We want a battery toy robot with a ray gun for next season's range, for children from five years up, played with on hard indoor floors.
Our present floor toys stop at the first chair leg, and shops tell us that children lose interest there.

1. Volume: 100,000 a year.
2. Works cost: at most 4 US dollars each, packed, without cells.
3. One control starts and stops everything. The robot then crosses the floor at 0.15 to 0.3 m/s, and lights flash in its face, crown, chest and gun.
4. While it travels, both arms rise and fall 40 to 70 times a minute, with at least 30 mm of movement at the hands. The head turns at least 15 degrees to each side.
5. It runs straight on open floor. At a wall it turns away within 5 seconds, without help.
6. A child may hold, pose or force the arms and the head at any time, also while it runs, without damage.
7. It must not fall on its face when it starts, stops or bumps.
8. Supply: two AA cells (IEC R6), 3 V, at most 2.7 W, 2 hours of play from a set. An adult changes the cells; bare fingers must not open the compartment.
9. Toy tests: the gun stands a pull of 70 N along its length, decoration that fingers can grip stays on at the same pull, and the head stands a press of 110 N from above.
10. Packed size, with the arms as delivered: at most 110 mm wide, 150 mm deep and 230 mm high. Mass with cells: at most 400 g.
11. The maker is a toy factory with its own tool room, presses, moulding machines and assembly lines. Suppliers nearby offer die casting, plating, turned parts, springs, circuit boards, small motors, rubber, printing and sheet metal work.

---

**What the floor and the child ask**

At 400 g and a rolling drag of 5 %, the floor holds the robot back with 0.2 N. That is little. The harder cases are a blocked robot, a child who holds an arm, and the toy tests: 70 N on the gun and 110 N on the head. The 2.7 W limit and the 4 dollars press on everything else.

**Wheels under legs that stand still**

Real legs under a robot of 230 mm could step about 25 mm. At 0.15 m/s that is six steps a second, with hips to drive and a body to balance. Wheels in a fused base give the speed with fewer pieces, so the legs are moulded detail. The front wheels stand at x -16 and the rear ones at x 18.5. Two toe pegs at x -42.5 end 1 mm above the floor, so the robot leans only about 2 degrees before they catch it.

**One motor for travel, arms and head**

A second size 130 motor would add 3 V x 0.5 A = 1.5 W. With four LEDs of 20 mA, one motor gives 3 V x 0.58 A = 1.7 W, but two would take 3 V x 1.08 A = 3.2 W. So one motor does it all. If a third of its 1.5 W reaches the shaft, it gives 0.5 W / 628 rad/s = 0.8 mN m at 6,000 rpm.

Gears of module 0.5 go 8 to 24 and 10 to 40 teeth to an upright main shaft, then 8 to 16 to the drive axle: 24:1. On 16 mm tyres, 250 rpm is 0.21 m/s. From the top of the same shaft, two steps of 10 to 30 make 108:1, and the crank turns at 56 rpm.

The wheels need 0.2 N x 8 mm / 24 = 0.07 mN m of the motor. The crank is allowed 40 mN m, or 0.37 mN m at the motor. The rest covers gear losses.

**Turning away from a wall without a sensor**

A bump switch with a reversing circuit would add a board to a toy that may cost 4 dollars, and would still back up in a straight line. Instead, the drive axle sits in a 36 mm drum that swivels round the main shaft. One wheel is fast on the axle and the other runs free. A floor force F on the driven tyre turns the drum with F x (11.4 + 4) mm: the tyre's offset, plus the pinion's share.

A drum left free would wander on open floor. A sprung roller on a heart-shaped cam holds it straight: 4.5 N x 6.5 mm x 24/190 degrees gives about 3.6 mN m. Running free, the drum sees 0.2 x 15.4 = 3.1 mN m and stays. At a wall the tyre pushes as hard as it grips. With 0.75 N on it and a friction of 0.6 that is about 7 mN m, and the drum walks round. The margins are narrow on both sides.

**Arms and head from one crank**

A 3 mm crank rocks a 12 mm lever by 14.5 degrees each way. At 72 mm from the shoulder the fingertips move 36 mm. A fork on the same lever, 12 mm above the shoulder axis, moves 3 mm and rocks a pin 9 mm from the neck's axis: 19.5 degrees each way.

**Letting a child win**

Rigid joints would put a child's hand on gear teeth 1.4 mm long. Each arm and the head therefore ride on a greased O-ring. The arm rings are expected to slip at 60 to 150 mN m. Both arms held ask at most 2 x 150 x 3/12 = 75 mN m of the crank.

If the head is held as well, the sum can pass what the gears should carry, and a clutch gives way. Its spring presses with 4.7 N on three 45-degree dogs at 3.5 mm radius, which with friction slip at about 85 mN m on the crank.

The arms' hollow hubs run in the body's walls, and flanges behind those walls take side pulls. The 3 mm square shoulder shaft takes no side pull.

**Cells on the back**

In the base, 26 mm remain between drum well and heel. Two cells side by side need 29 mm, and the rear axle must pass there too. In a backpack they stand upright and balance the gun. The cover's latch lies behind a window of 3 x 5.8 mm: a pen reaches it, a fingertip does not.

**Materials and tools for 100,000**

At this volume nearly everything is injection moulded. Shells, arms, gun halves and floor plate are ABS, with walls of about 1.5 to 1.7 mm. Body and head split in one upright plane, so bearings are half in each shell and need no bushes.

Gold trim is metallised ABS. Most of it is held by heat-staked pegs; the ears and the crown trim hang on hooks trapped in the head's seam. Lamp windows are polystyrene. Gearbox and most gears are acetal; the idler and the two upper pinions are nylon, so that unlike plastics mesh. The turret pinion is brass, since its eight teeth can see twelve times the motor's torque. Round shafts are 2 mm steel wire, most of them headed, and knurled where hubs are pressed on.

Motor, LEDs, O-rings, thrust washer, idler pin, fuse, capacitor, solder tags and 27 tapping screws of one size are bought.

**Leaves and wires**

A cam on the crank shaft works a bronze leaf pair that flashes all four LEDs. The heel switch uses the same pair, so there is no board. Each LED is bought with a 51 ohm resistor in its tail, which sets (3 - 2) V / 51 ohm = 20 mA. All four are red, since red light passes the red, amber and smoky windows alike. How well one LED fills the wide visor is to be tested. A 1.35 A resettable fuse guards the cells. Leads of 0.8 mm run through the hollow neck and the right shoulder hub. A cleat grips them, so that they flex there and not at the solder. Only two leads cross to the rear shell, each with a fold that lets the shell lie 60 mm away.

**Assembly and service**

The turret is built into the floor plate and the works into the gearbox. Arms go on the square shaft. Works and head are laid in the front shell on its face, and leads are soldered while it lies open. Four screws from behind close the body, and the same four open it.

**Check against the brief**

- Volume: every made piece suits tooling at 100,000; machine hours are still to be worked out.
- Cost: not costed; pieces, work and pack have to be added up against the 4 dollars before release. Fixed legs, one motor and leaf contacts serve it; 27 screws work against it.
- Speed: 0.21 m/s at rated motor speed, met on fresh cells. At 72 % of that it sinks to 0.15 m/s and 40 strokes, the lower limits; whether tired cells stay above them has to be worked out from the motor's curve. One switch and four lamps: met.
- Arms: 56 strokes a minute, and 36 mm at the fingertips. Mid-fist it is 2 x 59 mm x 3/12 = 29.5 mm, just under 30 mm: the crank needs a longer throw, unless the buyer measures at the fingertips. Head: 19.5 degrees, met; play could take 0.7 mm at the pin before 15 degrees are lost.
- Straight running: to be tested. Wall escape: missed on smooth floors, to be tested on others against the 5 seconds. I expect a swerve at the start, and now and then a robot that hangs leaning along a wall. The toe's shape or the cam has to change until that one comes free too. At the cam's crest the spring has grown to 6.2 N and holds the drum with 6.2 N x 6.5 mm x 24/190 = 5 mN m, while at a friction of 0.4 the tyre gives only 0.75 N x 0.4 x 15.4 mm = 4.6 mN m. A grippier rubber for the driven tyre has to be found by test on such floors. With 0.6 mN m of drag in the thrust washer, it needs a friction of 5.6 / (0.75 x 15.4) = 0.485 before the drum walks right round. Will the buyer accept a short swerve?
- Forcing arms and head: to be tested, as ring friction varies with grease. The drive axle has no clutch, so held wheels can stall the motor. Protection against that is missed: the fuse can let 3 V x 1.35 A = 4 W heat it without end. A smaller one has to be found by test. It must carry the running 0.58 A and the start, yet cut off a stalled motor before it can burn a child, on weak cells too.
- Tipping: toe pegs fitted; to be tested.
- Supply: 3 V and 1.7 W at rated load, under the 2.7 W. Missed with a held motor, which the fuse lets draw 4 W; the smaller one must also keep it to 2.7 W / 3 V = 0.9 A. Bulbs of 0.1 A would use up the whole 2.7 W and, always on, bring two hours to 0.9 A x 2 h = 1.8 Ah, where alkaline cells may fall short. With the LEDs it is 0.58 A x 2 h = 1.2 Ah at rated load. Whether alkaline cells give that, and still light the LEDs near the end, is to be tested.
- Compartment: the window keeps fingertips out, but the latch lies only 1.2 mm down, and must go deeper if a fingernail opens it. That and its hold against a hard pull on the cover are to be tested.
- 70 N pull: the barrel's flange bears on about 23 mm², 3 MPa. Gun and all trim still to be tested.
- 110 N press: about 2 MPa where the head sits on the neck, and about 120 MPa in the rear axle. The dome and the floor plate's bending are to be tested.
- Size: 99 x 130 x 200 mm bare, which leaves 11 x 20 x 30 mm for the pack. That isn't drawn yet, and has to fit in there. Mass: budget 300 g, though adding up the pieces comes nearer 340 g; met either way, to be weighed.

To the buyer: the model that follows doesn't have the grippier tyre, the smaller fuse, the changed toe or cam and the longer crank throw yet. They hold up its release, the last one unless you measure the arms' movement at the fingertips.

design.py (build123d, millimetres) builds the pieces and their assembly, and ends with product, the parts list, where each made piece names the folder of its shop programs. Its other words: bodies: what moves as one, the first standing still; joins: how the copies of a body hold; joints: a tree, each at 0 in the pose drawn; holds_by: the pair that keeps a setting, or hand, or load; stops: copies that meet at the end of a range; loops: pins that close a linkage; couples: gears, screws, belts and cables; followers: pushed along until they touch; rolls: how it runs on the floor; springs: their two ends; cables: drawn only; order: each copy with the way it comes from, and how far; show: about six seconds of the product at work; along: threaded on before the wire is fixed; pushed: stays until it is moved on; bends: pressed aside as the other moves; limbs: a latch, tab or flap that bends as part of its piece; yearly: how many are made in a year; spec: the ratings, loads, sizes and flows of such a product; turn: leaves its place by turning; drives: what moves each axis; tools: tool points with their payload. Part 1 of 3:

FILE: design.py
"""Battery toy robot with ray gun: bump-and-go drive, lifting arms, turning head, four flashing lamps.

The robot faces -x, its left side is -y, and the seam of body and head lies at x = 0.
"""
import math
from collections import namedtuple
from functools import cache

from build123d import *


FRONT, REAR = -1, 1
WALL, THIN = 1.7, 1.5
DRAFT, PIN_DRAFT = 1, 0.6

# Tapping screws 2.3 x 6
SCREW_D, SCREW_L, SCREW_HEAD = 2.3, 6, 4.4
PILOT, CLEAR, BOSS, WELL, WELL_BOSS = 1.8, 2.5, 4.6, 4.8, 7.4
SPIGOT, SCREW_SEAT, SLEEVE, PILOT_DEPTH = 1.2, 2.6, 6.9, 17

# Body. A profile is (depth from the seam, z[, corner radius]); a width is half the width at the seam.
BASE_Z, BASE_W = 5, 29.3
BASE_PROFILE = {FRONT: [(0, BASE_Z), (56, BASE_Z), (56, 23), (41, 24.7, 20), (17, 29.5, 20), (0, 30)],
                REAR: [(0, BASE_Z), (32, BASE_Z), (32, 29.3, 2.5), (0, 30)]}
TOE_PLAN = [(-55, -28.3, 10), (-55, -4.5, 11), (-45, -2.4)]
BUMPER, BUMPER_W = [(20, BASE_Z + 0.1), (39.5, BASE_Z + 0.1), (39.5, 20.5), (20, 20.5)], 26.3
FOOT_PANEL = {FRONT: [(0, 8.4), (39, 8.9), (36.7, 16.5, 1), (19.6, 20, 3), (14.2, 25.3, 2), (0, 25.6)],
              REAR: [(0, 8.4), (26.5, 8.9), (26.5, 25, 3), (0, 25.6)]}
SOLE = {FRONT: [(0, BASE_Z + 0.3), (42, BASE_Z + 0.3), (42, 8.7), (0, 8.7)], REAR: [(0, BASE_Z + 0.3), (29.5, BASE_Z + 0.3), (29.5, 8.7), (0, 8.7)]}
ROCKET_AT = (31.3, 15.2)
ROCKET = {FRONT: [(0, 0), (0, 3.2), (8, 3, 6), (12.8, 1, 1), (12.8, 0)], REAR: [(0, 0), (0, 4.5), (2, 4.4), (2.2, 3.9), (8.5, 3.7, 1), (8.5, 0)]}
LEG_W, KNEE_X, CALF_X = 26.3, 24, 18
LEGS = {FRONT: [(0, 18), (42, 18), (42, 27.5, 5), (38.5, 33.2, 5), (KNEE_X, 35.3), (KNEE_X, 58.2), (26.8, 58.5), (24, 70), (0, 70)],
        REAR: [(0, 18), (24, 18), (23.6, 34.7), (CALF_X, 35.2), (CALF_X, 56), (21.4, 56.5), (19.7, 70), (0, 70)]}
LEG_WEB = {FRONT: [(0, 30), (30, 30), (27.5, 61), (0, 61)], REAR: [(0, 27), (23.3, 27), (20.6, 60), (0, 60)]}
LEG_PANELS = [({FRONT: [(0, 25), (16, 25), (15.3, 57, 4), (0, 57.4)], REAR: [(0, 25), (12.4, 25), (12.4, 57, 4), (0, 57.4)]}, 27.3),
              ({FRONT: [(0, 25), (10.3, 25), (10, 45.5, 4), (0, 45.8)], REAR: [(0, 25), (7.7, 25), (7.7, 45.5, 4), (0, 45.8)]}, 28.4)]
WAIST_W, BELLY_X = 24.6, 27.6
WAIST = {FRONT: [(0, 62), (24.5, 62), (24.5, 76), (BELLY_X, 77.5), (BELLY_X, 104), (0, 104)],
         REAR: [(0, 62), (19.2, 62), (19.2, 90), (22.5, 98), (22.5, 104), (0, 104)]}
CODPIECE = [(-9, 62.5), (9, 62.5), (14.5, 79), (-14.5, 79)]
HIP_PADS = [([(0, 63), (12, 63), (14, 75.5), (0, 75.5)], 27.2), ([(0, 77.5), (20.3, 77.5), (20.3, 84), (0, 84)], 25.6),
            ([(0, 85.5), (16, 85.5), (16, 92), (0, 92)], 26.4), ([(0, 78.5), (6, 78.5), (6, 83), (0, 83)], 27.2)]
TORSO_W, TORSO_TOP, CHEST_W, CHEST_X = 29.5, 134, 22.4, 29.6
TORSO = {FRONT: [(0, 98.6), (24.3, 98.6), (33.3, 115.4, 3), (33.3, 119.3, 3), (26.8, TORSO_TOP), (0, TORSO_TOP)],
         REAR: [(0, 98.6), (24.8, 98.6), (24.8, TORSO_TOP), (0, TORSO_TOP)]}
CHEST = [(0, 96), (CHEST_X, 96), (CHEST_X, 126.5), (25.3, TORSO_TOP - 0.2), (0, TORSO_TOP - 0.2)]
CHEST_RIBS, CHEST_RIB_PITCH, CHEST_RIB_H = 23, 1.9, 0.7
FLANK_PANEL = {FRONT: [(0, 101.3), (20.5, 101.3), (28.3, 113.5), (27.8, 121.3), (23.5, 132.2), (0, 132.2)],
               REAR: [(0, 101.3), (22, 101.3), (22, 132.2), (0, 132.2)]}
LENS_Z, LENS_R, LENS_X, RIM_X = 114.4, 13.5, 30, 31
SHOULDER_Z, SHOULDER_R, SHOULDER_W = 116.5, 17.5, 31.3
SHOULDER_WALL, HUB_D, HUB_FLANGE, HUB_END = 2.4, 16, 20, 26.1
COLLAR_W, COLLAR_TOP, COLLAR_X = 21.5, 136.6, {FRONT: 27, REAR: 24}
NECK_RING_R, NECK_RING_TOP, NECK_D, NECK_BORE = 17.6, 140.8, 11, 7
CANNON_AT = (26.6, 139.6)
CANNON = {FRONT: [(0, 0), (0, 3.1), (20.3, 2.7, 2.5), (20.3, 0)], REAR: [(0, 0), (0, 4.1), (14.5, 3.8, 1.5), (14.5, 0)]}
# A screw's place is y, z and the x at which its two bosses meet
BODY_SCREWS = [(y * way, z, joint) for y, z, joint in ((23.6, 24.1, -13), (21.5, 126.5, 0)) for way in (-1, 1)]
TAG_X, TAG_Y, TAG_Z, TAG_T, TAG_EYE, CLEAT = -19, 8.5, 98, 0.3, 4.5, (-16.5, 16.8, 106)

# Backpack: a bay for two AA cells (IEC R6, 14.5 x 50.5)
PACK_W, PACK_X, PACK_CUT_X = 17.7, 41, 35
PACK = [(15, 60.5), (30, 61), (PACK_X, 64.3), (PACK_X, 90), (PACK_CUT_X, 100), (PACK_CUT_X, 126), (15, 126)]
PACK_PANEL = [(0, 71), (39, 71), (39, 83, 1.5), (0, 83)]
BAY_X, BAY_W, BAY_Z0, BAY_Z1, PACK_TOP = 23.5, 15.2, 70.3, 128.2, 130.2
CELL_X, CELL_Y, CELL_L = 31.2, 7.4, 50.3
HOOD_Z, HOOD_X, LATCH_X, LATCH_W = 102.4, 42.6, 28.5, 5
CONTACT_T, CONTACT_W, CONTACT_R, CONTACT_BACK, CONTACT_FREE = 0.2, 6, 0.8, 14.2, 11
CELL_STOP = {"minus": 3.5, "plus": 4.5}
TAIL_L, TAIL_W, SOLDER_HOLE, LEG_ROOT, BARB_LEG, BRIDGE_BAR = 5.5, 3.1, -3.9, 9.6, 0.9, (10, 12.6)
CONTACT_SLOT, CONTACT_WING, WING_NOTCH = 1.1, 4.5, 1.7
SWITCH_Z, SWITCH_TRAVEL, KNOB_W, HEEL_X = 24.2, 5, 4, BASE_PROFILE[REAR][1][0] - WALL
SWITCH_LEAF, SLIDER_TOP, SLIDER_STOP_Z, SWITCH_LIFT = (24, 9, 18.4), 23.5, 20.5, 2.4
DETENT_Y, DETENT_Z, DETENT_T, DETENT_W, DETENT_LIFT, DETENT_RAMP = 3.7, 19, 1.2, 4.5, 0.75, 40

# Trim
KNEE_Y, KNEE_W = 15, 11
KNEE = [(0, 36.6), (16.3, 38.3), (18, 46), (9.5, 58), (0, 58)]
CALF_Y0, CALF_Y1, CALF_Z, CALF_SLATS, CALF_PITCH = 3.6, 26.3, 35.6, 6, 3.6
SHIELD = [(-8.3, 63.8), (8.3, 63.8), (13.3, 78), (8.6, 91.7), (-8.6, 91.7), (-13.3, 78)]
WING = [(7, 90), (21, 94.3), (23.3, 93), (23.3, 82), (11, 76.5)]
BADGE_PEGS, CUFF_PEGS = [(-18.5, 86.5), (18.5, 86.5)], [(0, -25), (-2, -38)]
PEG_D, STAKE_D, STAKE_H, HOOK_T = 2.4, 3.8, 0.8, 2.2

# Head
HEAD_FLOOR, HEAD_W, ROOF_Z = 142.1, 24.7, 186.7
SKULL = {FRONT: [(0, 150), (27, 150), (27, 176.3), (0, 176.3)], REAR: [(0, 150), (28.5, 150), (33, 163), (33.6, 167.6), (29, 176.3), (0, 176.3)]}
ROOF = {FRONT: [(0, 170), (26.5, 170), (26.5, 176), (15.8, ROOF_Z), (0, ROOF_Z)], REAR: [(0, 170), (24, 170), (24, 176), (17.3, ROOF_Z), (0, ROOF_Z)]}
ROOF_SECTION = [(24, 170), (24, 176.2), (18.4, ROOF_Z)]
JAW, JAW_W = {FRONT: [(0, 144.3), (26, 144.3), (26.6, 155), (0, 155)], REAR: [(0, 144.3), (20.5, 144.3), (24, 155), (0, 155)]}, 22.8
JAW_STEP = {FRONT: [(0, 148), (26.7, 148), (26.7, 152), (0, 152)], REAR: [(0, 148), (26, 148), (26, 152), (0, 152)]}
CHEEK = {FRONT: [(0, 154.5), (23, 154.5), (23, 172.8, 2), (0, 172.8)], REAR: [(0, 154.5), (20, 154.5), (20, 172.8, 2), (0, 172.8)]}
VISOR_Z, VISOR_W, VISOR_H, VISOR_X, VISOR_FACE = 163, 17.3, 8.7, 31, 29.8
EAR_Z, EAR_R, EAR_Y, EAR_H, EAR_PEG = 163.7, 13.2, 25.4, 11.4, 9.4
DOME_R, DOME_TOP, CROWN_X, CROWN_TOP = 8.9, 200, 7.8, 190
HEAD_SCREWS = [(y * way, z, 0) for y, z in ((11, 178.5), (15, 151.3)) for way in (-1, 1)]
EAR_HOOK, EAR_NECK, CROWN_HOOK, CROWN_HOOK_Y = 4, EAR_Y - HEAD_W + WALL + 0.1, 3.4, 13.6
HEAD_STOP, STOP_PEG_R, STOP_PEG_X = 26, (10.6, 13.4), 2.2
BULB_D, BULB_L, BULB_LEAD = 3.2, 8, 3
# Lens and visor go in from inside: their tabs lie behind the wall, under the ears of a reflector
CHEST_INSIDE, FACE_INSIDE, TAB_L, TAB_W, TAB_T, DISH_DEPTH = CHEST_X - WALL, SKULL[FRONT][1][0] - WALL, 1.8, 6, 1.2, 8

# Arms, drawn hanging straight down from the shoulder axis, for the right side
ARM_POSE = {"left": 11, "right": 19}
ARM_IN, ARM_SEAM, ARM_OUT, ARM_R, ARM_W = 33, 36, 45, 15, 9.7
ARM_EDGE, CAP_EDGE, CAP_Z = 4.5, 6.5, 6
ELBOW_Z, ELBOW_BEND, WRIST, CUFF_TOP, KNUCKLE = -36, 42, 12.5, -21, 30
FIST = [(WRIST + 0.2, 9.9), (21, 12.9, 4), (KNUCKLE, 11.6, 3), (41, 7, 1.5), (40.6, -9.6, 2.5), (32, -12.2, 12), (20, -12.4, 8), (WRIST + 0.2, -10)]
FINGER_SLOPE = 30
GUN_AT, GUN_DIP, GUN_W, GUN_BOSS_W = (-65.8, 39.4, 74.7), 37, 5, 4.2
GUN_SCREWS, GUN_SEAT = [(4.5, 9), (5.9, -9.7), (32, 0.9)], 1.4
GUN_SOLE = -10.4
GRIP_X0, GRIP_X1, GRIP_W, GRIP_END, GRIP_PIN, GRIP_PIN_D = 19, 29, 3.3, -28.5, (24, -23.5), 4
BARREL_L, MUZZLE_L = 14, 7.5
BARREL_FLANGE, BARREL_TENON = 1.9, 5.5

# Friction couplings: a greased O-ring 10 x 2. Squeezed by 17 % in the arms it slips at 60 to 150 mN m; squeezed by 10 % in the head, it slips sooner
RING_BORE, RING_CORD, RING_SEAT, RING_GLAND, RING_GROOVE = 10, 2, 10.2, 13.5, 2.6
HEAD_GLAND = 13.8
COUPLING_Y, COUPLING_L, STEM_D, LEAD_R = 26, 17.4, 6.4, 5.3

# Drive: module 0.5, 24:1 to the wheels and 108:1 to the crank
MODULE, SHIFT, BACKLASH = 0.5, 0.4, 0.06
MOTOR_T, IDLER_T, PINION_T, MAIN_T, CLUTCH_T, CROWN_T, AXLE_T = 8, 24, 10, 40, 30, 30, 16
SHAFT, RUN_FIT, PRESS_FIT, SHAFT_END = 2, 2.1, 1.92, 1.6
BAR, BAR_FIT, BAR_L, LEVER_HUB = 3, 2.92, 76, (-4, -15, -COUPLING_Y)
MAIN_X = -16
IDLER_X = MAIN_X + MODULE * (MAIN_T + PINION_T) / 2
MOTOR_X = IDLER_X + MODULE * (IDLER_T + MOTOR_T) / 2
CLUTCH_X = MAIN_X + MODULE * (PINION_T + CLUTCH_T) / 2
AXLE_Z, RIM_R, RIM_RIB, TYRE_STRETCH, WHEEL_Y, WHEEL_W = 8, 6, 0.7, 0.4, 9.6, 3.6
DRUM_R, DRUM_Z0, DRUM_Z1, JOURNAL, DRUM_SCREW_X, AXLE_WALL = 18, 4.6, 18.2, 5, 11.5, 7.3
AXLE_CROWN_SPAN, CRANK_CROWN_SPAN, COLLAR_T = (-0.2, 1.3), (-0.3, 1.1), 0.8
WASHER_BORE, WASHER_D, WASHER_T, WASHER_Z = 5.3, 9, 1, 20
FLOOR_Z0, FLOOR_Z1, WELL_CEILING, WELL_TOP = 7.8, 9.4, WASHER_Z + WASHER_T, 22.6
REAR_X, REAR_R, REAR_Y, KEEL_Y, KEEL_T = 18.5, 9, 21, (5.5, 16.2), 1.4
TOE_PEG = (-42.5, 24)
BOX_W, BOX_WALL, BOX_TOP, BOX_BACK, BOX_EAR, BOX_EAR_T = 12.8, 1.6, 93.6, 6.6, (-1, 16.2), 1.4
SHELVES = [31.6, 58.5, 71.2]
MAIN_Z, MAIN_GEAR_Z, MAIN_GEAR_L, TOP_PINION_Z = 10.5, WELL_TOP + BOX_WALL + 0.1, 6.1, 65.1
TOP_BEARING, TOP_JOURNAL, CLUTCH_BEARING, CLUTCH_JOURNAL = 4.3, 4.15, 6.4, 6.2  # the nylon journals grow on their shafts and in damp air
MOTOR_Z, MOTOR_SHAFT_L, CLUTCH_Z, CRANK_Z = 33.3, 9.5, 66.5, 82
BOX_SCREWS = [(-7.4, 41), (-16.8, 88.9)]
SPRING_D, SPRING_WIRE, SPRING_COILS, SPRING_FITTED, SPRING_FREE = 5, 0.5, 4, 5.4, 8.2
DOG_R = 3.5
THROW, LEVER, LINK, LINK_Y, FORK_R, NECK_PIN_R, BALL_D = 3, 12, 35, 17.7, 12, 9, 4.6
CAM_R, CAM_LIFT, CAM_W, PIN_GRIP = 3, 2.2, 3.9, 3.6
LEAF_T, LEAF_R, LEAF_W, LEAF_L, LEAF_V, LEAF_GAP, LEAF_PRELOAD = 0.3, 0.9, 3.2, 20, 3, 1.8, 0.1
FOOT_L, FOOT_W, FOOT_SCREW, FOOT_PIN, FOOT_HOLES_Y, FOOT_HOLE, FLASHER_POST = 10, 7, -7, -2, 4.4, 2.4, 7.2

# Centring of the turret: a sprung roller on a heart cam turns it back to straight ahead with 3.6 to 5 mN m
HEART_LOW, HEART_HIGH, HEART_CREST, HEART_RIB = 8, 16.4, 190, 1.3
PIVOT, PIVOT_D, CENTRING_ARM, CENTRING_TAIL, ARM_Z0, ARM_Z1 = (-37.5, 10), 3, 20.5, 6.5, WELL_CEILING + 0.1, WELL_TOP - 0.3
ROLLER_D, ROLLER_H, ROLLER_PIN = 6.4, 2.5, 1.5
RETURN_D, RETURN_WIRE, RETURN_COILS, RETURN_FITTED, RETURN_FREE = 5.5, 0.5, 8, 12, 19
RETURN_AT = (PIVOT[0] - CENTRING_TAIL, PIVOT[1] + 0.6, 18.3)

UNIT = {"x": Vector(1, 0, 0), "y": Vector(0, 1, 0), "z": Vector(0, 0, 1)}
PLANES = {"x": Plane.YZ, "y": Plane.XZ, "z": Plane.XY}


# ---------------------------------------------------------------- sketches and features

def sin(degrees):
    return math.sin(math.radians(degrees))


def cos(degrees):
    return math.cos(math.radians(degrees))


def tan(degrees):
    return math.tan(math.radians(degrees))


def rect(u0, u1, v0, v1, r=0):
    return [(u0, v0, r), (u1, v0, r), (u1, v1, r), (u0, v1, r)]


def both(half):
    """An outline from its half: each point and its mirror image across the first axis."""
    return [*half, *[(p[0], -p[1], *p[2:]) for p in reversed(half)]]


def across(half):
    """An outline from its half: each point and its mirror image across the second axis."""
    return [*half, *[(-p[0], *p[1:]) for p in reversed(half)]]


def corners(points):
    """Each corner with its radius and the directions of the edges into it and out of it."""
    spots = [Vector(p[0], p[1]) for p in points]
    for k, p in enumerate(points):
        yield spots[k], p[2] if len(p) > 2 else 0, (spots[k] - spots[k - 1]).normalized(), (spots[(k + 1) % len(spots)] - spots[k]).normalized()


def winding(points):
    return math.copysign(1, sum(a[0] * b[1] - a[1] * b[0] for a, b in zip(points, [*points[1:], points[0]])))


def inset(points, wall):
    """The outline moved inward by wall."""
    out, turn = [], winding(points)
    for spot, r, into, away in corners(points):
        moved = spot + UNIT["z"].cross(into + away) * (turn * wall / (1 + into.dot(away)))
        left = r and r - wall * math.copysign(1, turn * into.cross(away).Z)
        out.append((moved.X, moved.Y, left if left > 0.4 else 0))
    return out


def outline(points):
    """A face from corner points; a third number rounds that corner."""
    ends, edges = [], []
    for spot, r, into, away in corners(points if winding(points) > 0 else points[::-1]):
        half = into.get_angle(away) / 2
        ends.append((spot - into * r * tan(half), spot + (away - into).normalized() * r * (1 / cos(half) - 1) if r else None, spot + away * r * tan(half)))
    for before, (first, middle, last) in zip([ends[-1], *ends], ends):
        if (first - before[2]).length > 1e-6:
            edges.append(Edge.make_line(before[2], first))
        elif edges:
            first = edges.pop() @ 0  # corners whose arcs meet lie on one circle
        if middle is not None:
            edges.append(Edge.make_three_point_arc(first, middle, last))
    return Face(Wire(edges))


def plane_at(axis, level):
    return Plane(UNIT[axis] * level, PLANES[axis].x_dir, PLANES[axis].z_dir)


def pad(axis, points, start, end, angle=DRAFT, edge=0):
    """A sketch square to axis, extruded from start to end, narrowing by the draft angle, its far edge rounded."""
    way = UNIT[axis] * math.copysign(1, end - start)
    with BuildPart() as feature:
        extrude(plane_at(axis, start) * (points if isinstance(points, Face) else outline(points)), abs(end - start), dir=way)
        if angle:
            draft(feature.faces().sort_by(Axis((0, 0, 0), way))[1:-1], Plane(UNIT[axis] * start, z_dir=way), angle)
        if edge:
            fillet(feature.faces().sort_by(Axis((0, 0, 0), way))[-1].edges(), edge)
    return feature.part.solid()


def post(axis, centre, d, start, end, angle=PIN_DRAFT):
    """A boss, pin or hole: d across at start, narrowing toward end by the draft angle."""
    seat = Plane(plane_at(axis, start).from_local_coords(centre), z_dir=UNIT[axis] * math.copysign(1, end - start))
    length = abs(end - start)
    return Solid.make_cone(d / 2, d / 2 - length * tan(angle), length, seat) if angle else Solid.make_cylinder(d / 2, length, seat)


def turned(axis, centre, points):
    """A half section of (place along the axis, radius) revolved about that axis."""
    origin, radial = plane_at(axis, 0).from_local_coords(centre), PLANES[axis].y_dir
    with BuildPart() as feature:
        revolve(Plane(origin, UNIT[axis], UNIT[axis].cross(radial)) * outline(points), Axis(origin, UNIT[axis]))
    return feature.part.solid()


def facets(axis, *sections):
    """A ruled loft through (level, outline) sections."""
    with BuildPart() as feature:
        loft([plane_at(axis, level) * outline(points) for level, points in sections], ruled=True)
    return feature.part.solid()


def rounded(solid, radius, seam=0):
    """The solid with all edges rounded that do not lie in the seam."""
    smooth = [e for e in solid.edges() if abs(e.center().X - seam) > 1e-3]
    return solid.fillet(radius, [e for e in smooth if not tangent(solid, e)])


def tangent(solid, edge):
    first, second = [f.normal_at(edge @ 0.5) for f in solid.faces() if any(edge.is_same(e) for e in f.edges())]
    return first.get_angle(second) < 5


def block(side, profile, width, wall=0, edge=0):
    """A side profile as wide as width (or a half front view), with draft from the seam; with wall, the room inside it."""
    low, high = min(p[1] for p in profile), max(p[1] for p in profile)
    section = across(width if isinstance(width, list) else [(width, low), (width, high)])
    points = [(side * (p[0] or -5), p[1] + 0.001 * (p[1] == high) - 0.001 * (p[1] == low), *p[2:]) for p in profile]
    slab = pad("y", inset(points, wall), -40, 40, 0)
    solid = (slab & slope(side, section, wall)).solid()
    return rounded(solid, edge) if edge else solid


def slope(side, section, wall=0):
    """A front view, drawn away from the seam with draft."""
    height = max(p[1] for p in section) - min(p[1] for p in section) - 2 * wall
    width = 2 * max(p[0] for p in section) - 2 * wall
    return pad("x", inset(section, wall), 0, side * min(58, 0.48 * min(height, width) / tan(DRAFT)))


def pair(*solids):
    """The features and their mirror images on the robot's other side."""
    return [*solids, *[s.mirror(Plane.XZ) for s in solids]]


def sideways(side, points):
    return [(side * p[0], *p[1:]) for p in points]


def screw_bosses(side, places, depth):
    """Front: bosses that end in a spigot. Rear: wells for the screw heads."""
    if side == FRONT:
        return [post("x", (y, z), BOSS, joint + SPIGOT, -depth, -PIN_DRAFT) for y, z, joint in places]
    return [post("x", (y, z), WELL_BOSS + 1.2 * (joint < 0), 0, depth, -PIN_DRAFT) for y, z, joint in places]


def past_seam(side, places):
    """The spigots of the front shell, and the sleeves of the rear shell, that stand out past the seam."""
    if side == FRONT:
        return [post("x", (y, z), BOSS, SPIGOT, 0, -PIN_DRAFT) for y, z, joint in places if not joint]
    return [post("x", (y, z), SLEEVE, joint, 0, -PIN_DRAFT) for y, z, joint in places if joint]


def screw_wells(places, depth):
    return [post("x", (y, z), WELL, joint + SCREW_SEAT, depth, -PIN_DRAFT) for y, z, joint in places]


def screw_holes(side, places):
    if side == FRONT:
        return [post("x", (y, z), PILOT + 0.06, joint + SPIGOT, joint - PILOT_DEPTH) for y, z, joint in places]
    # The upper pair locates the shells; the lower pair has room for what the distance between them strays
    upper = max(z for _, z, _ in places)
    return [post("x", (y, z), d + 0.3 * (z < upper), joint, joint + depth, 0) for y, z, joint in places for d, depth in ((CLEAR, SCREW_SEAT), (BOSS + 0.15, SPIGOT))]


def pegs(axis, places, start, through, staked):
    """Pegs that pass through a wall. They are moulded long, and a hot punch spreads each end to a head behind the wall."""
    d, length = (STAKE_D, STAKE_H) if staked else (PEG_D, STAKE_H * (STAKE_D / PEG_D) ** 2)
    end = through + math.copysign(length, through - start)
    return [s for at in places for s in (post(axis, at, PEG_D, start, through, 0), post(axis, at, d, through, end, 0))]


def hook(y, stem, top, wall):
    """A T that hangs from the level top through a notch in the head's seam, so that closing the head traps it."""
    shape = across([(stem / 2, top), (stem / 2, top - wall), (stem / 2 + 1.4, top - wall), (stem / 2 + 1.4, top - wall - 1.8)])
    return pad("x", [(y + u, v) for u, v in shape], -HOOK_T / 2, HOOK_T / 2, 0)


# ---------------------------------------------------------------- body

def base_plan(wall):
    """The base seen from above, inside the wall."""
    return inset(both([(32, -BASE_W + 32 * tan(DRAFT)), (0, -BASE_W), *TOE_PLAN]), wall)


def base(side, wall=0):
    solid = block(side, BASE_PROFILE[side], BASE_W + (side == FRONT), wall)
    if side == FRONT:
        solid = (solid & pad("z", base_plan(wall), 0, 40, 0)).solid()
    if wall or side == REAR:
        return solid if wall else rounded(solid, 1)
    return solid.fillet(1, [e for e in solid.edges() if e.bounding_box().min.Z > 20 and e.center().X < -0.01 and not tangent(solid, e)])


def torso(side, wall=0):
    """Shoulders; in front, two cheeks with the chest between them."""
    solid = block(side, TORSO[side], TORSO_W, wall, 0 if wall else 1.2)
    if side == FRONT:
        solid = solid - pad("x", rect(-CHEST_W - wall - 1.6, CHEST_W + wall + 1.6, 85, 145), -35, -22, 11)
    return solid


def hollow_blocks(side, wall):
    """The hollow bodies of a shell: base, legs, waist, torso, collar and neck ring."""
    edge = 0 if wall else 0.9
    parts = [base(side, wall), block(side, LEGS[side], LEG_W, wall, edge), block(side, WAIST[side], WAIST_W, wall, edge), torso(side, wall),
             block(side, LEG_WEB[side], 3.6, wall),
             block(side, [(0, 128), (COLLAR_X[side] - 2, 128), (COLLAR_X[side], 133), (COLLAR_X[side], COLLAR_TOP), (0, COLLAR_TOP)], COLLAR_W, wall),
             post("z", (0, 0), 2 * (NECK_RING_R - wall), 130, 145, 0) & slope(side, rect(-25, 25, COLLAR_TOP - 2, NECK_RING_TOP), wall)]
    if side == FRONT:
        return [*parts, block(side, CHEST, CHEST_W + 0.5, wall)]
    return [*parts, block(side, [(0, p[1]) if p[0] < 30 else p for p in BUMPER], BUMPER_W, wall, edge)]


def shoulder_boss(side, r, y0, y1):
    return post("y", (0, SHOULDER_Z), 2 * r, y0, 40, 0) & slope(side, rect(-y1, y1, 90, 140))


def bay(grow=0):
    """The battery bay, or with grow the walls round it."""
    return pad("x", rect(-BAY_W - grow, BAY_W + grow, BAY_Z0 - grow, BAY_Z1 + grow), BAY_X - grow, 50, -PIN_DRAFT)


@cache
def body_room(side):
    """The inside of a body shell, with the notches in its rim."""
    with BuildPart() as room:
        add(hollow_blocks(side, WALL))
        add([*[block(side, profile[side], width, WALL) for profile, width in LEG_PANELS], *[block(side, profile, width, WALL) for profile, width in HIP_PADS[:3]]])
        add(pair(shoulder_boss(side, SHOULDER_R - 3, 25, SHOULDER_W - SHOULDER_WALL)))
        add(post("y", (0, SHOULDER_Z), HUB_D + 0.4, -33, 33, 0))
        add(post("z", (0, 0), NECK_D + 0.4, 130, NECK_RING_TOP + 1, 0))
        reach = STOP_PEG_X * cos(HEAD_STOP) + STOP_PEG_R[1] * sin(HEAD_STOP)
        add(pair(pad("x", rect(8.2, STOP_PEG_R[1] + 0.5, NECK_RING_TOP - 3, NECK_RING_TOP + 1), 0, side * reach)))  # slots that stop the head's pegs
        add(pad("z", base_plan(WALL + 0.4 * (side == FRONT)), BASE_Z - 1, FLOOR_Z1, 0) & pad("z", rect(-48, REAR_X + REAR_R + 0.5, -40, 40), 0, 20, 0))  # opening for the floor plate
        if side == FRONT:
            add([neck_pin_notch(), pad("x", inset(CODPIECE, WALL), -20, WALL + 0.1 - BELLY_X)])
        else:
            add([block(side, [(0, 60.5), *PACK[1:3], (PACK_X, BAY_Z0 + 1), (0, BAY_Z0 + 1)], PACK_W, WALL), pad("x", rect(-15.8, 15.8, 66, 104), 10, BAY_X)])
            add(pair(pad("y", [(15, 92.6), (35.2, 93), (35.2, 94.6), (23.1, 115.2), (15, 115.5)], 14, 21, 0) & slope(REAR, rect(14, 19.1, 80, 125))))  # cores the hoses
            add(bay(1.7), mode=Mode.SUBTRACT)
            add(pad("x", rect(-3.4, 3.4, 65, BAY_Z0 + 0.6), 15, PACK_X - 1.7))  # slot for the cover's tab
        split(bisect_by=Plane.YZ, keep=Keep.TOP if side == REAR else Keep.BOTTOM)
    return room.part


def body_skin(side):
    """The outside of a body shell with its panels, cannons and rockets."""
    rocket, cannon = [turned("x", at, sideways(side, shape[side])) for at, shape in ((ROCKET_AT, ROCKET), (CANNON_AT, CANNON))]
    with BuildPart() as skin:
        add(hollow_blocks(side, 0))
        add([block(side, FOOT_PANEL[side], BASE_W + 0.6), block(side, SOLE[side], BASE_W + 0.3), *[block(side, p[side], w) for p, w in LEG_PANELS]])
        add([block(side, profile, width) for profile, width in HIP_PADS])
        panel = block(side, FLANK_PANEL[side], TORSO_W + 0.7)
        if side == FRONT:
            panel = panel.cut(*pair(pad("y", [(-40, 112), (-21.7, 112.4, 4.4), (-21.7, 121.4, 4.4), (-40, 121.8)], 28, 35, 0)))
        add(panel - pad("z", rect(-40, 40, -26, 26), 90, 140, 0))
        pedestal = pad("x", rect(24.6, 28, TORSO_TOP - 1, CANNON_AT[1] - 2), 0, side * (14.5 if side == FRONT else 12))
        add(pair(shoulder_boss(side, SHOULDER_R, 27.8, SHOULDER_W), rocket, cannon, pedestal))
    return skin.part


def neck_pin_notch():
    """Lets the neck's ball pin by, as the head is lifted over the fork."""
    return pad("x", rect(-NECK_PIN_R - BALL_D / 2, 0, COLLAR_TOP - 3, COLLAR_TOP + 1), 0, -BALL_D / 2)


def cleat():
    """A slit web that grips the leads of head and gun, so that they flex there and not at their tags."""
    x, y, z = CLEAT
    return pad("x", rect(y - 2.8, y + 2.8, z - 0.6, z + 0.6), x + 4.5, -30, -PIN_DRAFT) - pad("x", rect(y - 0.9, y + 0.9, z - 2, z + 2), x + 4.6, x, 2.5)


def tag_places():
    return [(way * TAG_Y, TAG_Z) for way in (1, -1)]


def body_fittings(side):
    """What stands inside a shell: screw bosses, the shelf over the floor plate, the neck's lower bearing, ribs that steady the gearbox."""
    wide = 30 if side == FRONT else REAR_Y - 0.6
    shelf = pad("x", rect(-wide, wide, FLOOR_Z1 + 0.15, FLOOR_Z1 + 1.6), side * (48.6 if side == FRONT else 27), side * 58, -PIN_DRAFT)
    bearing = pad("x", rect(-19, 19, COLLAR_TOP - WALL - 0.1, COLLAR_TOP), 0, side * 20, -PIN_DRAFT) - post("z", (0, 0), NECK_D + 0.4, 130, 140, 0)
    y, z, joint = BODY_SCREWS[1]
    if side == REAR:
        corners_filled = pair(pad("x", rect(y + 1.5, BASE_W, z + 1.5, 28.5), 0, 45, 0))
        return [shelf, bearing, pad("x", rect(-0.6, 0.6, 83, 89), BOX_BACK + 0.25, BAY_X, -PIN_DRAFT), *corners_filled, *screw_bosses(side, BODY_SCREWS, 45)]
    ribs = pair(pad("x", rect(BOX_W + 0.25, BOX_W + 1.65, 87, 92), -16, -27, -PIN_DRAFT), pad("x", rect(y + 1, BASE_W, z - 1.3, z + 1.3), joint - 0.3, -56, -PIN_DRAFT))
    return [shelf, bearing - neck_pin_notch(), *ribs, cleat(), *[post("x", at, BOSS, TAG_X, -30, -PIN_DRAFT) for at in tag_places()], *screw_bosses(side, BODY_SCREWS, 56)]


def lump_holes(side):
    """Cored holes that keep rockets and cannons hollow."""
    return pair(post("x", ROCKET_AT, 3.2, 0, side * (8.5 if side == FRONT else 6.5)), post("x", CANNON_AT, 3.4 if side == FRONT else 4.6, 0, side * (17.5 if side == FRONT else 12.5)))


def knee_pegs():
    return [(way * KNEE_Y, z) for way in (-1, 1) for z in (41, 52)]


def calf_pegs():
    return [(way * KNEE_Y, z) for way in (-1, 1) for z in (41, 50)]


def front_openings():
    """What the cavity cuts into the front shell: the lens window and the holes for the trim's pegs."""
    return [post("x", (0, LENS_Z), 2 * LENS_R + 0.2, -24, -35, -PIN_DRAFT),
            *[post("x", at, PEG_D + 0.1, -x - 1, -x + WALL + 0.5, 0) for x, places in ((KNEE_X, knee_pegs()), (BELLY_X, BADGE_PEGS)) for at in places]]


def make_front_shell():
    rib = [(-CHEST_X + 1, 97), (-CHEST_X - CHEST_RIB_H, 97.2), (-CHEST_X - CHEST_RIB_H, 126.7), (-26.4, 133.2), (-25, 133)]
    ribs = [pad("y", rib, y - 0.45, y + 0.45, 0) for y in [(k - (CHEST_RIBS - 1) / 2) * CHEST_RIB_PITCH for k in range(CHEST_RIBS)]]
    cleft = pad("y", [(-45, 25.2), (-41.3, 25.2), (-41.3, 27.5), (-38, 32.4), (-29.2, 33.8), (-27.3, 57.5), (-45, 58)], -0.9, 0.9, 0)
    with BuildPart() as shell:
        add(body_skin(FRONT))
        add([*ribs, pad("x", CODPIECE, -22, -BELLY_X + 0.02), post("x", (0, LENS_Z), 2 * LENS_R + 2.8, -24, -RIM_X, DRAFT)])
        add(cleft, mode=Mode.SUBTRACT)
        add(body_room(FRONT).cut(*body_fittings(FRONT)), mode=Mode.SUBTRACT)
        add(past_seam(FRONT, BODY_SCREWS))
        add([*front_openings(), *lump_holes(FRONT), *screw_holes(FRONT, BODY_SCREWS), *[post("x", at, PILOT + 0.06, TAG_X, TAG_X - SCREW_L - 0.5) for at in tag_places()]], mode=Mode.SUBTRACT)
    return shell.part


def switch_leaf_place(fixed):
    """The switch leaves lie on posts in the heel, and run toward the robot's left."""
    return Pos(0, 0, -fixed * LEAF_GAP) * Location(Plane(SWITCH_LEAF, (0, -1, 0), (-1, 0, 0)))


def leaf_posts(place, fixed, depth):
    """Screw boss, locating pin and pilot hole under a leaf's foot."""
    y = -FOOT_HOLES_Y if fixed else FOOT_HOLES_Y
    adds = [post("z", (FOOT_SCREW, y), BOSS, 0, -depth, -PIN_DRAFT), post("z", (FOOT_PIN, y), 3, 0, -depth, -PIN_DRAFT), post("z", (FOOT_PIN, y), 1.5, -0.5, 1.4, 0)]
    return [place * s for s in adds], place * post("z", (FOOT_SCREW, y), PILOT + 0.06, 0, -max(SCREW_L + 0.3, depth - 2))


def leaf_spacer(place, depth):
    """A rib between two leaves. Both blades lie against it, so it sets their direction and the contacts' gap."""
    return place * pad("z", rect(-FOOT_L, 0, -LEAF_GAP + LEAF_T / 2 + 0.05, -LEAF_T / 2 - 0.05), LEAF_T + LEAF_R + 0.3 + LEAF_W, -depth, -PIN_DRAFT)


def latch_window():
    return pad("z", rect(LATCH_X - 2.9, LATCH_X + 0.1, -LATCH_W / 2 - 0.4, LATCH_W / 2 + 0.4), BAY_Z1 - 1, 175, -PIN_DRAFT)


def cell_stops():
    """Ribs beside each contact. A cell that is knocked lands on them before its spring yields; at the plus end they meet its shoulder.
    A notch in each takes a wing of the contact, which so neither slides in with the cell nor tips into the empty bay."""
    ribs, seat = [], BAY_X + BRIDGE_BAR[0] - 0.3
    for y, poles in ((CELL_Y, ("minus", "plus")), (-CELL_Y, ("plus", "minus"))):
        for (wall, way), pole in zip(((BAY_Z0, 1), (BAY_Z1, -1)), poles):
            high, end = CELL_STOP[pole], seat + WING_NOTCH
            notch = [(seat, -1), (seat, CONTACT_SLOT - 0.1), (end, CONTACT_SLOT)]
            side = pad("y", [(x, wall + way * z) for x, z in ((BAY_X, -1), *notch, (end, high - 1.3), (end - 1.3, high - 0.1), (BAY_X, high))], -20, 20, 0)
            ribs += [side & pad("x", rect(y + v - 0.65, y + v + 0.65, 60, 135), BAY_X, end, PIN_DRAFT) for v in (-CONTACT_W / 2 - 0.9, CONTACT_W / 2 + 0.9)]
    return ribs


def cell_marks():
    """The outline of each cell, sunk into the bay's floor."""
    shape = across([(3.8, -13.5), (3.8, 12), (1.8, 12), (1.8, 13.8)])
    return [pad("x", [(way * CELL_Y + y, (BAY_Z0 + BAY_Z1) / 2 + way * z) for y, z in shape], BAY_X + 0.1, BAY_X - 0.3, 0) for way in (-1, 1)]


def latch_ramp():
    """A channel in the bay's roof that leads the cover's latch down as the cover swings shut."""
    return pad("y", [(LATCH_X + 1, BAY_Z1 - 0.5), (LATCH_X + 1, BAY_Z1), (PACK_X + 1, BAY_Z1 + 1), (PACK_X + 1, BAY_Z1 - 0.5)], -5, 5, 0) & \
        pad("x", rect(-LATCH_W / 2 - 0.2, LATCH_W / 2 + 0.2, 120, 135), LATCH_X, 45, -DRAFT)


def rear_openings():
    """What the cavity cuts into the rear shell: battery bay, contact slots, switch slot, screw wells, peg holes."""
    slots = [pad("x", rect(y - CONTACT_W / 2 - 0.05, y + CONTACT_W / 2 + 0.05, z0, z0 + CONTACT_SLOT), BAY_X + 0.5, BAY_X - 2.5, 0)
             for y in (-CELL_Y, CELL_Y) for z0 in (BAY_Z0, BAY_Z1 - CONTACT_SLOT)]
    return [bay().cut(*cell_stops()), *cell_marks(), latch_ramp(), *slots,
            pad("x", rect(-(SWITCH_TRAVEL + KNOB_W) / 2, (SWITCH_TRAVEL + KNOB_W) / 2, SWITCH_Z - 2.1, SWITCH_Z + 2.1), 33, HEEL_X - 0.3, 0),
            *screw_wells(BODY_SCREWS, 33), *[post("x", at, PEG_D + 0.1, 22, 15.5, 0) for at in calf_pegs()]]


def detent_ridge():
    """The slider's nose climbs over it, and rests against one flank at OFF and the other at ON."""
    top, foot = DETENT_Z - 0.25, DETENT_Z - 0.25 - DETENT_LIFT - 0.6
    flank = [(SWITCH_TRAVEL / 2 - 0.2 - (z - top + DETENT_LIFT) / tan(DETENT_RAMP), z) for z in (foot, top)]
    return pad("x", [(DETENT_Y + y, z) for y, z in across([(flank[0][0], foot - 0.5), *flank])], HEEL_X - 1.7 - DETENT_W + 1.5, 38.2, -PIN_DRAFT)


def make_rear_shell():
    hose = [(19, 91), (37, 91.4), (37, 95), (24, 117), (19, 117)]
    beads = [post("y", (36.3 - 1.3 * k, 95.4 + 2.2 * k), 1.9, 16.5, 20.6, 0) for k in range(10)]
    posts = [leaf_posts(switch_leaf_place(fixed), fixed, 14.5 if fixed else 7) for fixed in (0, 1)]
    _, y, z = SWITCH_LEAF
    with BuildPart() as shell:
        add(body_skin(REAR))
        add(pair(pad("x", rect(PACK_W - 1, 23.3, 99, 119.5, 1), TORSO[REAR][1][0] + 1, TORSO[REAR][1][0] - 0.6, 10)), mode=Mode.SUBTRACT)  # recesses for the hoses
        add([block(REAR, [(0, PACK[0][1]), *PACK[1:-1], (0, PACK[-1][1])], PACK_W), block(REAR, PACK_PANEL, PACK_W + 0.5),
             pad("x", rect(-PACK_W + 0.4, PACK_W - 0.4, 125, PACK_TOP + 0.2), 20, PACK_CUT_X),
             pad("z", [(20, -17.2), (PACK_X, -16.8, 3), (PACK_X, 16.8, 3), (20, 17.2)], BAY_Z1 - 1, PACK_TOP + 1, 0) & pad("x", rect(-20, 20, BAY_Z1 - 0.05, PACK_TOP + 0.2), 20, 45)])
        add(pair(pad("y", hose, 16, 21, 0).fuse(*beads) & slope(REAR, rect(-20.7, 20.7, 80, 125))))
        add(body_room(REAR).cut(*body_fittings(REAR)), mode=Mode.SUBTRACT)
        add([*[s for adds, _ in posts for s in adds], *past_seam(REAR, BODY_SCREWS), detent_ridge(), leaf_spacer(switch_leaf_place(0), 14.2),
             pad("x", rect(y, y + FOOT_L, z - LEAF_GAP / 2, z + 0.6), HEEL_X, 38.2, -PIN_DRAFT)])
        add([*rear_openings(), latch_window(), *lump_holes(REAR), *screw_holes(REAR, BODY_SCREWS), *[hole for _, hole in posts]], mode=Mode.SUBTRACT)
    return shell.part


def hood_room():
    return pad("x", rect(-15.6, 15.6, 100, 135), PACK_CUT_X, PACK_X - 0.3)


def make_battery_cover():
    top, inner = BAY_Z1 - 0.2, PACK_X - THIN
    hood = pad("y", [(PACK_CUT_X + 0.2, HOOD_Z), (HOOD_X, HOOD_Z + 0.6), (HOOD_X, 123), (PACK_X + 0.6, top - 0.2), (PACK_CUT_X + 0.2, top)], -20, 20, 0)
    arm = [(PACK_X + 0.3, top - 0.15), (LATCH_X, top), (LATCH_X, top + 1.1), (LATCH_X - 0.6, top + 1.1), (LATCH_X - 3.6, top - 1), (LATCH_X - 3.6, top - 1.45), (PACK_X + 0.3, top - 1.65)]
    tab = [(inner + 0.2, BAY_Z0 + 3), (inner - 1.6, BAY_Z0 + 2.6), (inner - 1.6, BAY_Z0 - 1.7), (inner - 0.3, BAY_Z0 - 1.7), (inner - 0.3, BAY_Z0 + 0.05), (inner + 0.2, BAY_Z0 + 0.05)]
    with BuildPart() as cover:
        add(hood & pad("x", rect(-17.1, 17.1, 95, 135), PACK_CUT_X, 45))
        add([pad("x", rect(-16.6, 16.6, z, z + 2.5), HOOD_X - 0.5, HOOD_X + 1.1, 6) for z in (104, 108, 112, 116, 120)])
        add(hood_room(), mode=Mode.SUBTRACT)
        add(pad("y", [(inner, BAY_Z0 + 0.1), (PACK_X, BAY_Z0 + 0.15), (PACK_X, HOOD_Z + 1.6), (inner, HOOD_Z + 1.4)], -BAY_W, BAY_W, 0))
        add(pad("x", rect(-14.5, 14.5, 88.6, 90.2), PACK_X - 0.1, PACK_X + 2, 3))  # finger rib
        add(pad("y", tab, -3, 3, 0))
        add(pair(pad("x", rect(CELL_Y - 0.6, CELL_Y + 0.6, 78, 120), PACK_X - 0.1, CELL_X + 7.25)))  # ribs that keep the cells down
        add(pad("y", arm, -4, 4, 0) & pad("x", rect(-LATCH_W / 2, LATCH_W / 2, 120, 135), PACK_X + 0.3, BAY_X))  # latch, pressed down with a pen through the window above it
    return cover.part


def lens_tabs(half_width):
    return [pad("z", rect(way * (half_width - 0.8), way * (half_width + TAB_L), -TAB_W / 2, TAB_W / 2), -TAB_T, 0, 0) for way in (-1, 1)]


def reflector_ears(half_width):
    """Each is cemented to the inside of the wall, and has a pocket that holds a tab of the lens, with room for the mark of its gate."""
    near, reach, wide = half_width + 0.3, half_width + TAB_L + 0.7, TAB_W / 2 + 0.1
    foot = both([(reach, wide), (near, wide), (near, wide + 1.3), (reach + 2.2, wide + 1.3)])
    plate = rect(half_width - 1.2, reach + 2.2, -wide - 1.3, wide + 1.3)
    return [pad("z", sideways(way, shape), -TAB_T, level, 0) for way in (-1, 1) for shape, level in ((foot, 0), (plate, -2 * TAB_T))]


def make_chest_lens():
    """z = 0 is the inside of the chest."""
    face = LENS_X - CHEST_INSIDE
    rings = [p for r in (12, 10.4, 8.8, 7.2) for p in ((face + 1.4 + (12 - r) / 8, r + 0.6), (face + 1.9 + (12 - r) / 8, r))]
    studs = [(2.6 * (i + (j % 2) / 2), 2.25 * j) for i in range(-2, 3) for j in range(-2, 3)]
    with BuildPart() as lens:
        add(turned("z", (0, 0), [(-TAB_T, LENS_R - 1.2), (-TAB_T, LENS_R), (face + 1.2, LENS_R - 0.05), *rings, (face + 2.1, 6.5), (face + 2.1, 0), (face + 0.8, 0), (face + 0.8, 7),
                                 (face, LENS_R - 1.3)]))
        add(lens_tabs(LENS_R))
        with Locations(*[(x, y, face + 2.1) for x, y in studs if math.hypot(x, y) < 5.3]):
            Cone(1.15, 0.25, 0.5, align=(Align.CENTER, Align.CENTER, Align.MIN))
    return lens.part


def bulb_socket():
    """Boss and bore that take a bulb at the bottom of a reflector."""
    return post("z", (0, 0), BULB_D + 2.6, -DISH_DEPTH + 0.5, -DISH_DEPTH - 3), post("z", (0, 0), BULB_D + 0.06, -DISH_DEPTH - 4, 0, 0)


def make_chest_reflector():
    (boss, bore), rim, back, r = bulb_socket(), -TAB_T, -2 * TAB_T, LENS_R - 0.3
    with BuildPart() as dish:
        add([turned("z", (0, 0), [(rim, r), (back, r), (back, r - 1), (-DISH_DEPTH, 4), (-DISH_DEPTH, 0), (1 - DISH_DEPTH, 0), (1 - DISH_DEPTH, 3.6), (rim, r - 1.3)]), boss, *reflector_ears(LENS_R)])
        add(bore, mode=Mode.SUBTRACT)
    return dish.part

def belt_badge(staked):
    feathers = [[(9.6 + 1.3 * k, 90 - 4.2 * k), (22, 93.7 - 3.8 * k), (22, 91 - 3.8 * k), (10.5 + 1.3 * k, 87.2 - 4.2 * k)] for k in range(3)]
    vee = across([(1, 69.5), (7.2, 79), (5, 85), (0.4, 76.5)])
    with BuildPart() as badge:
        add(pair(pad("x", WING, 0, -1.6, 5), *[pad("x", f, -1.5, -2.4, 20) for f in feathers]))
        add([pad("x", SHIELD, 0, -1.2), pad("x", inset(SHIELD, 1.2 * tan(DRAFT)), -1.2, -4.6, 45), pad("x", vee, -4.5, -5.1, 0)])
        add(pad("x", inset(SHIELD, 1.3), 0, -3.1, 38), mode=Mode.SUBTRACT)
        add(pegs("x", BADGE_PEGS, 0, WALL, staked))
    return badge.part


def make_belt_badge():
    return belt_badge(True)


def knee_guard(staked):
    slant = Plane((-KNEE[2][0], 0, KNEE[2][1]), (0, -1, 0), (KNEE[2][1] - KNEE[3][1], 0, KNEE[2][0] - KNEE[3][0]))
    fins = [block(FRONT, [(0, z), (KNEE[2][0] - 0.71 * (z - 46), z), (KNEE[2][0] - 0.71 * (z - 44.95), z + 1.05), (0, z + 1.05)], KNEE_W)
            for z in [47.5 + 1.85 * k for k in range(6)]]
    with BuildPart() as guard:
        add(block(FRONT, KNEE, [(KNEE_W, 36.6), (KNEE_W, 46.6), (KNEE_W - 0.9, 46.8), (KNEE_W - 0.9, 58)]))
        add([f - pad("z", rect(-30, 5, -7.6, 7.6), 40, 60, 0) for f in fins])
        add(slant * pad("z", rect(-6.2, 6.2, 1.6, 12.6), -0.3, 1.2, 38))
        add(post("y", (-16.4, 41.8), 3, -7.5, 7.5, 0))
        add(block(FRONT, KNEE, KNEE_W - 0.9, THIN).cut(*[post("x", (0, z), 3.6, 0, -20, -PIN_DRAFT) for _, z in knee_pegs()[:2]]), mode=Mode.SUBTRACT)
        add(pegs("x", [(0, z) for _, z in knee_pegs()[:2]], 0, WALL, staked))
    return guard.part


def make_knee_guard():
    return knee_guard(True)


def calf_vent(hand, staked=True):
    top = CALF_Z + CALF_PITCH * (CALF_SLATS - 1) + 2

    def plan(depth, width):
        return [(0, CALF_Y0 + 0.7), (depth, CALF_Y0 + 1), (depth, width - 0.3, 4), (0, width)]

    slats = [pad("z", plan(13.6 - 0.75 * k, CALF_Y1), 30, 60, 0) & pad("x", rect(0, 30, CALF_Z + CALF_PITCH * k, CALF_Z + CALF_PITCH * k + 2), 0, 14) for k in range(CALF_SLATS)]
    core = [(0, CALF_Z + 0.5), (11.4, CALF_Z + 0.5), (7.7, top - 0.5), (0, top - 0.5)]
    bar = [(0, CALF_Z), (13.6, CALF_Z), (13.6 - 0.75 * CALF_SLATS + 0.4, top), (0, top)]
    middle, width = (CALF_Y0 + CALF_Y1 - 1.5) / 2, (CALF_Y1 - 1.5 - CALF_Y0) / 2
    with BuildPart() as vent:
        add([*slats, Pos(0, middle, 0) * block(REAR, core, width), Pos(0, CALF_Y0 + 0.9, 0) * block(REAR, bar, 0.9)])
        add((Pos(0, middle, 0) * block(REAR, core, width, 1.4)).cut(*[post("x", at, 3.6, 0, 14, -PIN_DRAFT) for at in calf_pegs()[2:]]), mode=Mode.SUBTRACT)
        add(pegs("x", calf_pegs()[2:], 0, -WALL, staked))
        if hand == "left":
            mirror(about=Plane.XZ, mode=Mode.REPLACE)
    return vent.part


def make_left_calf_vent():
    return calf_vent("left")


def make_right_calf_vent():
    return calf_vent("right")


def detent_root():
    """Where the slider's detent arm leaves its cam."""
    return SWITCH_LEAF[1] - LEAF_L + SWITCH_TRAVEL / 2 + 1.6


def make_switch_slider():
    """Drawn at mid-travel. Its tail slides under a ledge of the gearbox, and carries the cam for the leaf and a detent arm that lets go at 3 to 5 N."""
    tip_y, tip_z = SWITCH_LEAF[1] - LEAF_L, SWITCH_LEAF[2] + LEAF_V
    crest, top, root, back = tip_z - SWITCH_LIFT, SLIDER_TOP, detent_root(), HEEL_X - 1.7
    off, on = tip_y - SWITCH_TRAVEL / 2, tip_y + SWITCH_TRAVEL / 2
    cam = [(off - 2, top), (off - 2, tip_z - LEAF_PRELOAD), (off + 0.6, tip_z - LEAF_PRELOAD), (on - 1, crest), (root, crest), (root, top - 1.5), (3, top - 1.5), (3, top),
           (on + 0.1, top), (on + 0.1, crest + 1.5), (on - 0.8, crest + 1.5), (off + 0.4, top)]
    run = (DETENT_LIFT + 0.25) / tan(DETENT_RAMP)
    arm = [(root - 0.5, DETENT_Z), (DETENT_Y - run - 0.2, DETENT_Z), (DETENT_Y - 0.2, DETENT_Z - DETENT_LIFT - 0.25), (DETENT_Y + 0.2, DETENT_Z - DETENT_LIFT - 0.25),
           (DETENT_Y + run + 0.2, DETENT_Z), (DETENT_Y + run + 0.2, DETENT_Z + DETENT_T), (root - 0.5, DETENT_Z + DETENT_T)]
    with BuildPart() as slider:
        add(pad("x", rect(off - 2, 6.8, 21.3, 26.7), back, HEEL_X - 0.15, 0))
        add(pad("x", rect(-KNOB_W / 2, KNOB_W / 2, SWITCH_Z - 1.95, SWITCH_Z + 1.95), HEEL_X - 0.15, HEEL_X + 2.2, 0))
        add(post("x", (0, SWITCH_Z), 3.8, HEEL_X + 2.2, 37.5, 3))
        fillet(slider.edges().sort_by(Axis.X)[-1], 1)
        add([pad("x", cam, back, 14, PIN_DRAFT), pad("x", arm, back, back - DETENT_W, PIN_DRAFT)])
    return slider.part


# ---------------------------------------------------------------- head

def head_blocks(side, wall):
    throat = turned("z", (0, 0), [(HEAD_FLOOR - 1, 0), (HEAD_FLOOR - 1, 16 - 2 * wall), (145.5, 22.5 - 2 * wall), (148, 22.5 - 2 * wall), (148, 0)])
    return [block(side, SKULL[side], HEAD_W, wall, 0 if wall else 0.6), block(side, ROOF[side], ROOF_SECTION, wall), block(side, JAW[side], JAW_W, wall),
            throat & slope(side, rect(-22.4, 22.4, HEAD_FLOOR, 160), wall)]


@cache
def head_room(side):
    """The inside of a head shell, with the notches for neck, dome bulb, ears and crown trim."""
    with BuildPart() as room:
        add(head_blocks(side, WALL))
        add(pad("x", rect(-9.5, 9.5, HEAD_FLOOR - 1, HEAD_FLOOR + RING_GROOVE - 0.3), 0, side * 30, -PIN_DRAFT), mode=Mode.SUBTRACT)
        add(post("z", (0, 0), HEAD_GLAND, HEAD_FLOOR - 1, 146, 0))
        add(post("z", (0, 0), BULB_D + 0.06, 180, ROOF_Z + 1, 0))
        if side == FRONT:
            add([pad("x", rect(-9.8, 9.8, 147.6, 152.6), -20, -29.3), pad("y", [(-15, 173), (-28.6, 176.4), (-29.2, 177.9), (-17, 183.7), (-15, 183.7)], -5, 5, 0) & pad("x", across([(5.2, 170), (2.8, 185)]), -15, -32)])
        add([post("y", (0, EAR_Z + way * EAR_PEG), PEG_D + 0.1, -27, 27, 0) for way in (-1, 1)])
        notches = [rect(20, 27, EAR_Z - EAR_HOOK / 2 - 0.1, EAR_Z + EAR_HOOK / 2 + 0.1), rect(CROWN_HOOK_Y - CROWN_HOOK / 2 - 0.1, CROWN_HOOK_Y + CROWN_HOOK / 2 + 0.1, 183.5, 188)]
        add(pair(*[pad("x", notch, 0, side * (HOOK_T / 2 + 0.05), 0) for notch in notches]))
        split(bisect_by=Plane.YZ, keep=Keep.TOP if side == REAR else Keep.BOTTOM)
    return room.part


def head_skin(side):
    ear_seat = post("y", (0, EAR_Z), 2 * EAR_R - 1.6, -30, 30, 0) & slope(side, rect(-EAR_Y, EAR_Y, 140, 190))
    pegs = pair(pad("x", rect(*STOP_PEG_R, NECK_RING_TOP - 1.6, HEAD_FLOOR + 1), 0, side * STOP_PEG_X))
    return [*head_blocks(side, 0), block(side, JAW_STEP[side], JAW_W + 1), block(side, CHEEK[side], EAR_Y), ear_seat, *pegs]


def visor_outline(grow):
    return rect(-VISOR_W - grow, VISOR_W + grow, VISOR_Z - VISOR_H - grow, VISOR_Z + VISOR_H + grow, max(2.5 + grow, 0.5))


def visor_window():
    return [pad("x", visor_outline(0.1), 1 - FACE_INSIDE, -35, -PIN_DRAFT)]


def make_head_front():
    brow = pad("y", [(-15, 174), (-31, 174.5), (-31, 179), (-18, 185.2), (-15, 185.3)], -8, 8, 0) & pad("x", across([(7.6, 173), (4, 186)]), -15, -32)
    slant = Plane((-ROOF[FRONT][2][0], 0, ROOF[FRONT][2][1]), (0, -1, 0), (-1, 0, 1))
    panels = [slant * pad("z", points, 0.5, -0.4, 46) for points in ([(8, 0.8), (21.5, 0.8), (19.3, 6.9), (7, 6.9)], [(6.8, 7.3), (19, 7.3), (16.8, 13.6), (6, 13.6)])]
    with BuildPart() as shell:
        add(head_skin(FRONT))
        add([pad("x", rect(-21.8, 21.8, 151.6, 175, 1), -26, -28), pad("x", visor_outline(2.4), -27.5, -VISOR_X, 10, 0.5), brow,
             pad("x", across([(10.8, 146), (12.4, 153)]), -25, -31.6, 3), pad("x", rect(-18.5, 18.5, 144.8, 146.4), -24, -29.2),
             *pair(pad("x", rect(15, 20.5, 147.4, 151), -25, -28.3, 8))])
        add([*[pad("x", rect(y - 0.6, y + 0.6, 147.2, 151.4), -32, -30.9, 4) for y in (-6.8, -2.3, 2.3, 6.8)], *pair(*panels)], mode=Mode.SUBTRACT)
        add(head_room(FRONT).cut(*screw_bosses(FRONT, HEAD_SCREWS, 30)), mode=Mode.SUBTRACT)
        add(past_seam(FRONT, HEAD_SCREWS))
        add([*visor_window(), *screw_holes(FRONT, HEAD_SCREWS)], mode=Mode.SUBTRACT)
    return shell.part


def make_head_rear():
    ribs = [pad("x", rect(0.7 - HEAD_W, HEAD_W - 0.7, z - 0.65, z + 0.65), 27, x) for x, z in ((30.2, 151.4), (31.9, 156.2), (33.7, 161.7), (34.3, 167.2))]
    with BuildPart() as shell:
        add([*head_skin(REAR), *ribs, *[post("x", (y, z), WELL + 3, 18, JAW_STEP[REAR][1][0]) for y, z, _ in HEAD_SCREWS[2:]]])  # the lower wells keep their wall under the jaw's step
        add(head_room(REAR).cut(*screw_bosses(REAR, HEAD_SCREWS, 30)), mode=Mode.SUBTRACT)
        add([*screw_wells(HEAD_SCREWS, 35), *screw_holes(REAR, HEAD_SCREWS)], mode=Mode.SUBTRACT)
    return shell.part


def visor_rim(inside, r=2.5):
    return rect(-VISOR_W + inside, VISOR_W - inside, -VISOR_H + inside, VISOR_H - inside, r)
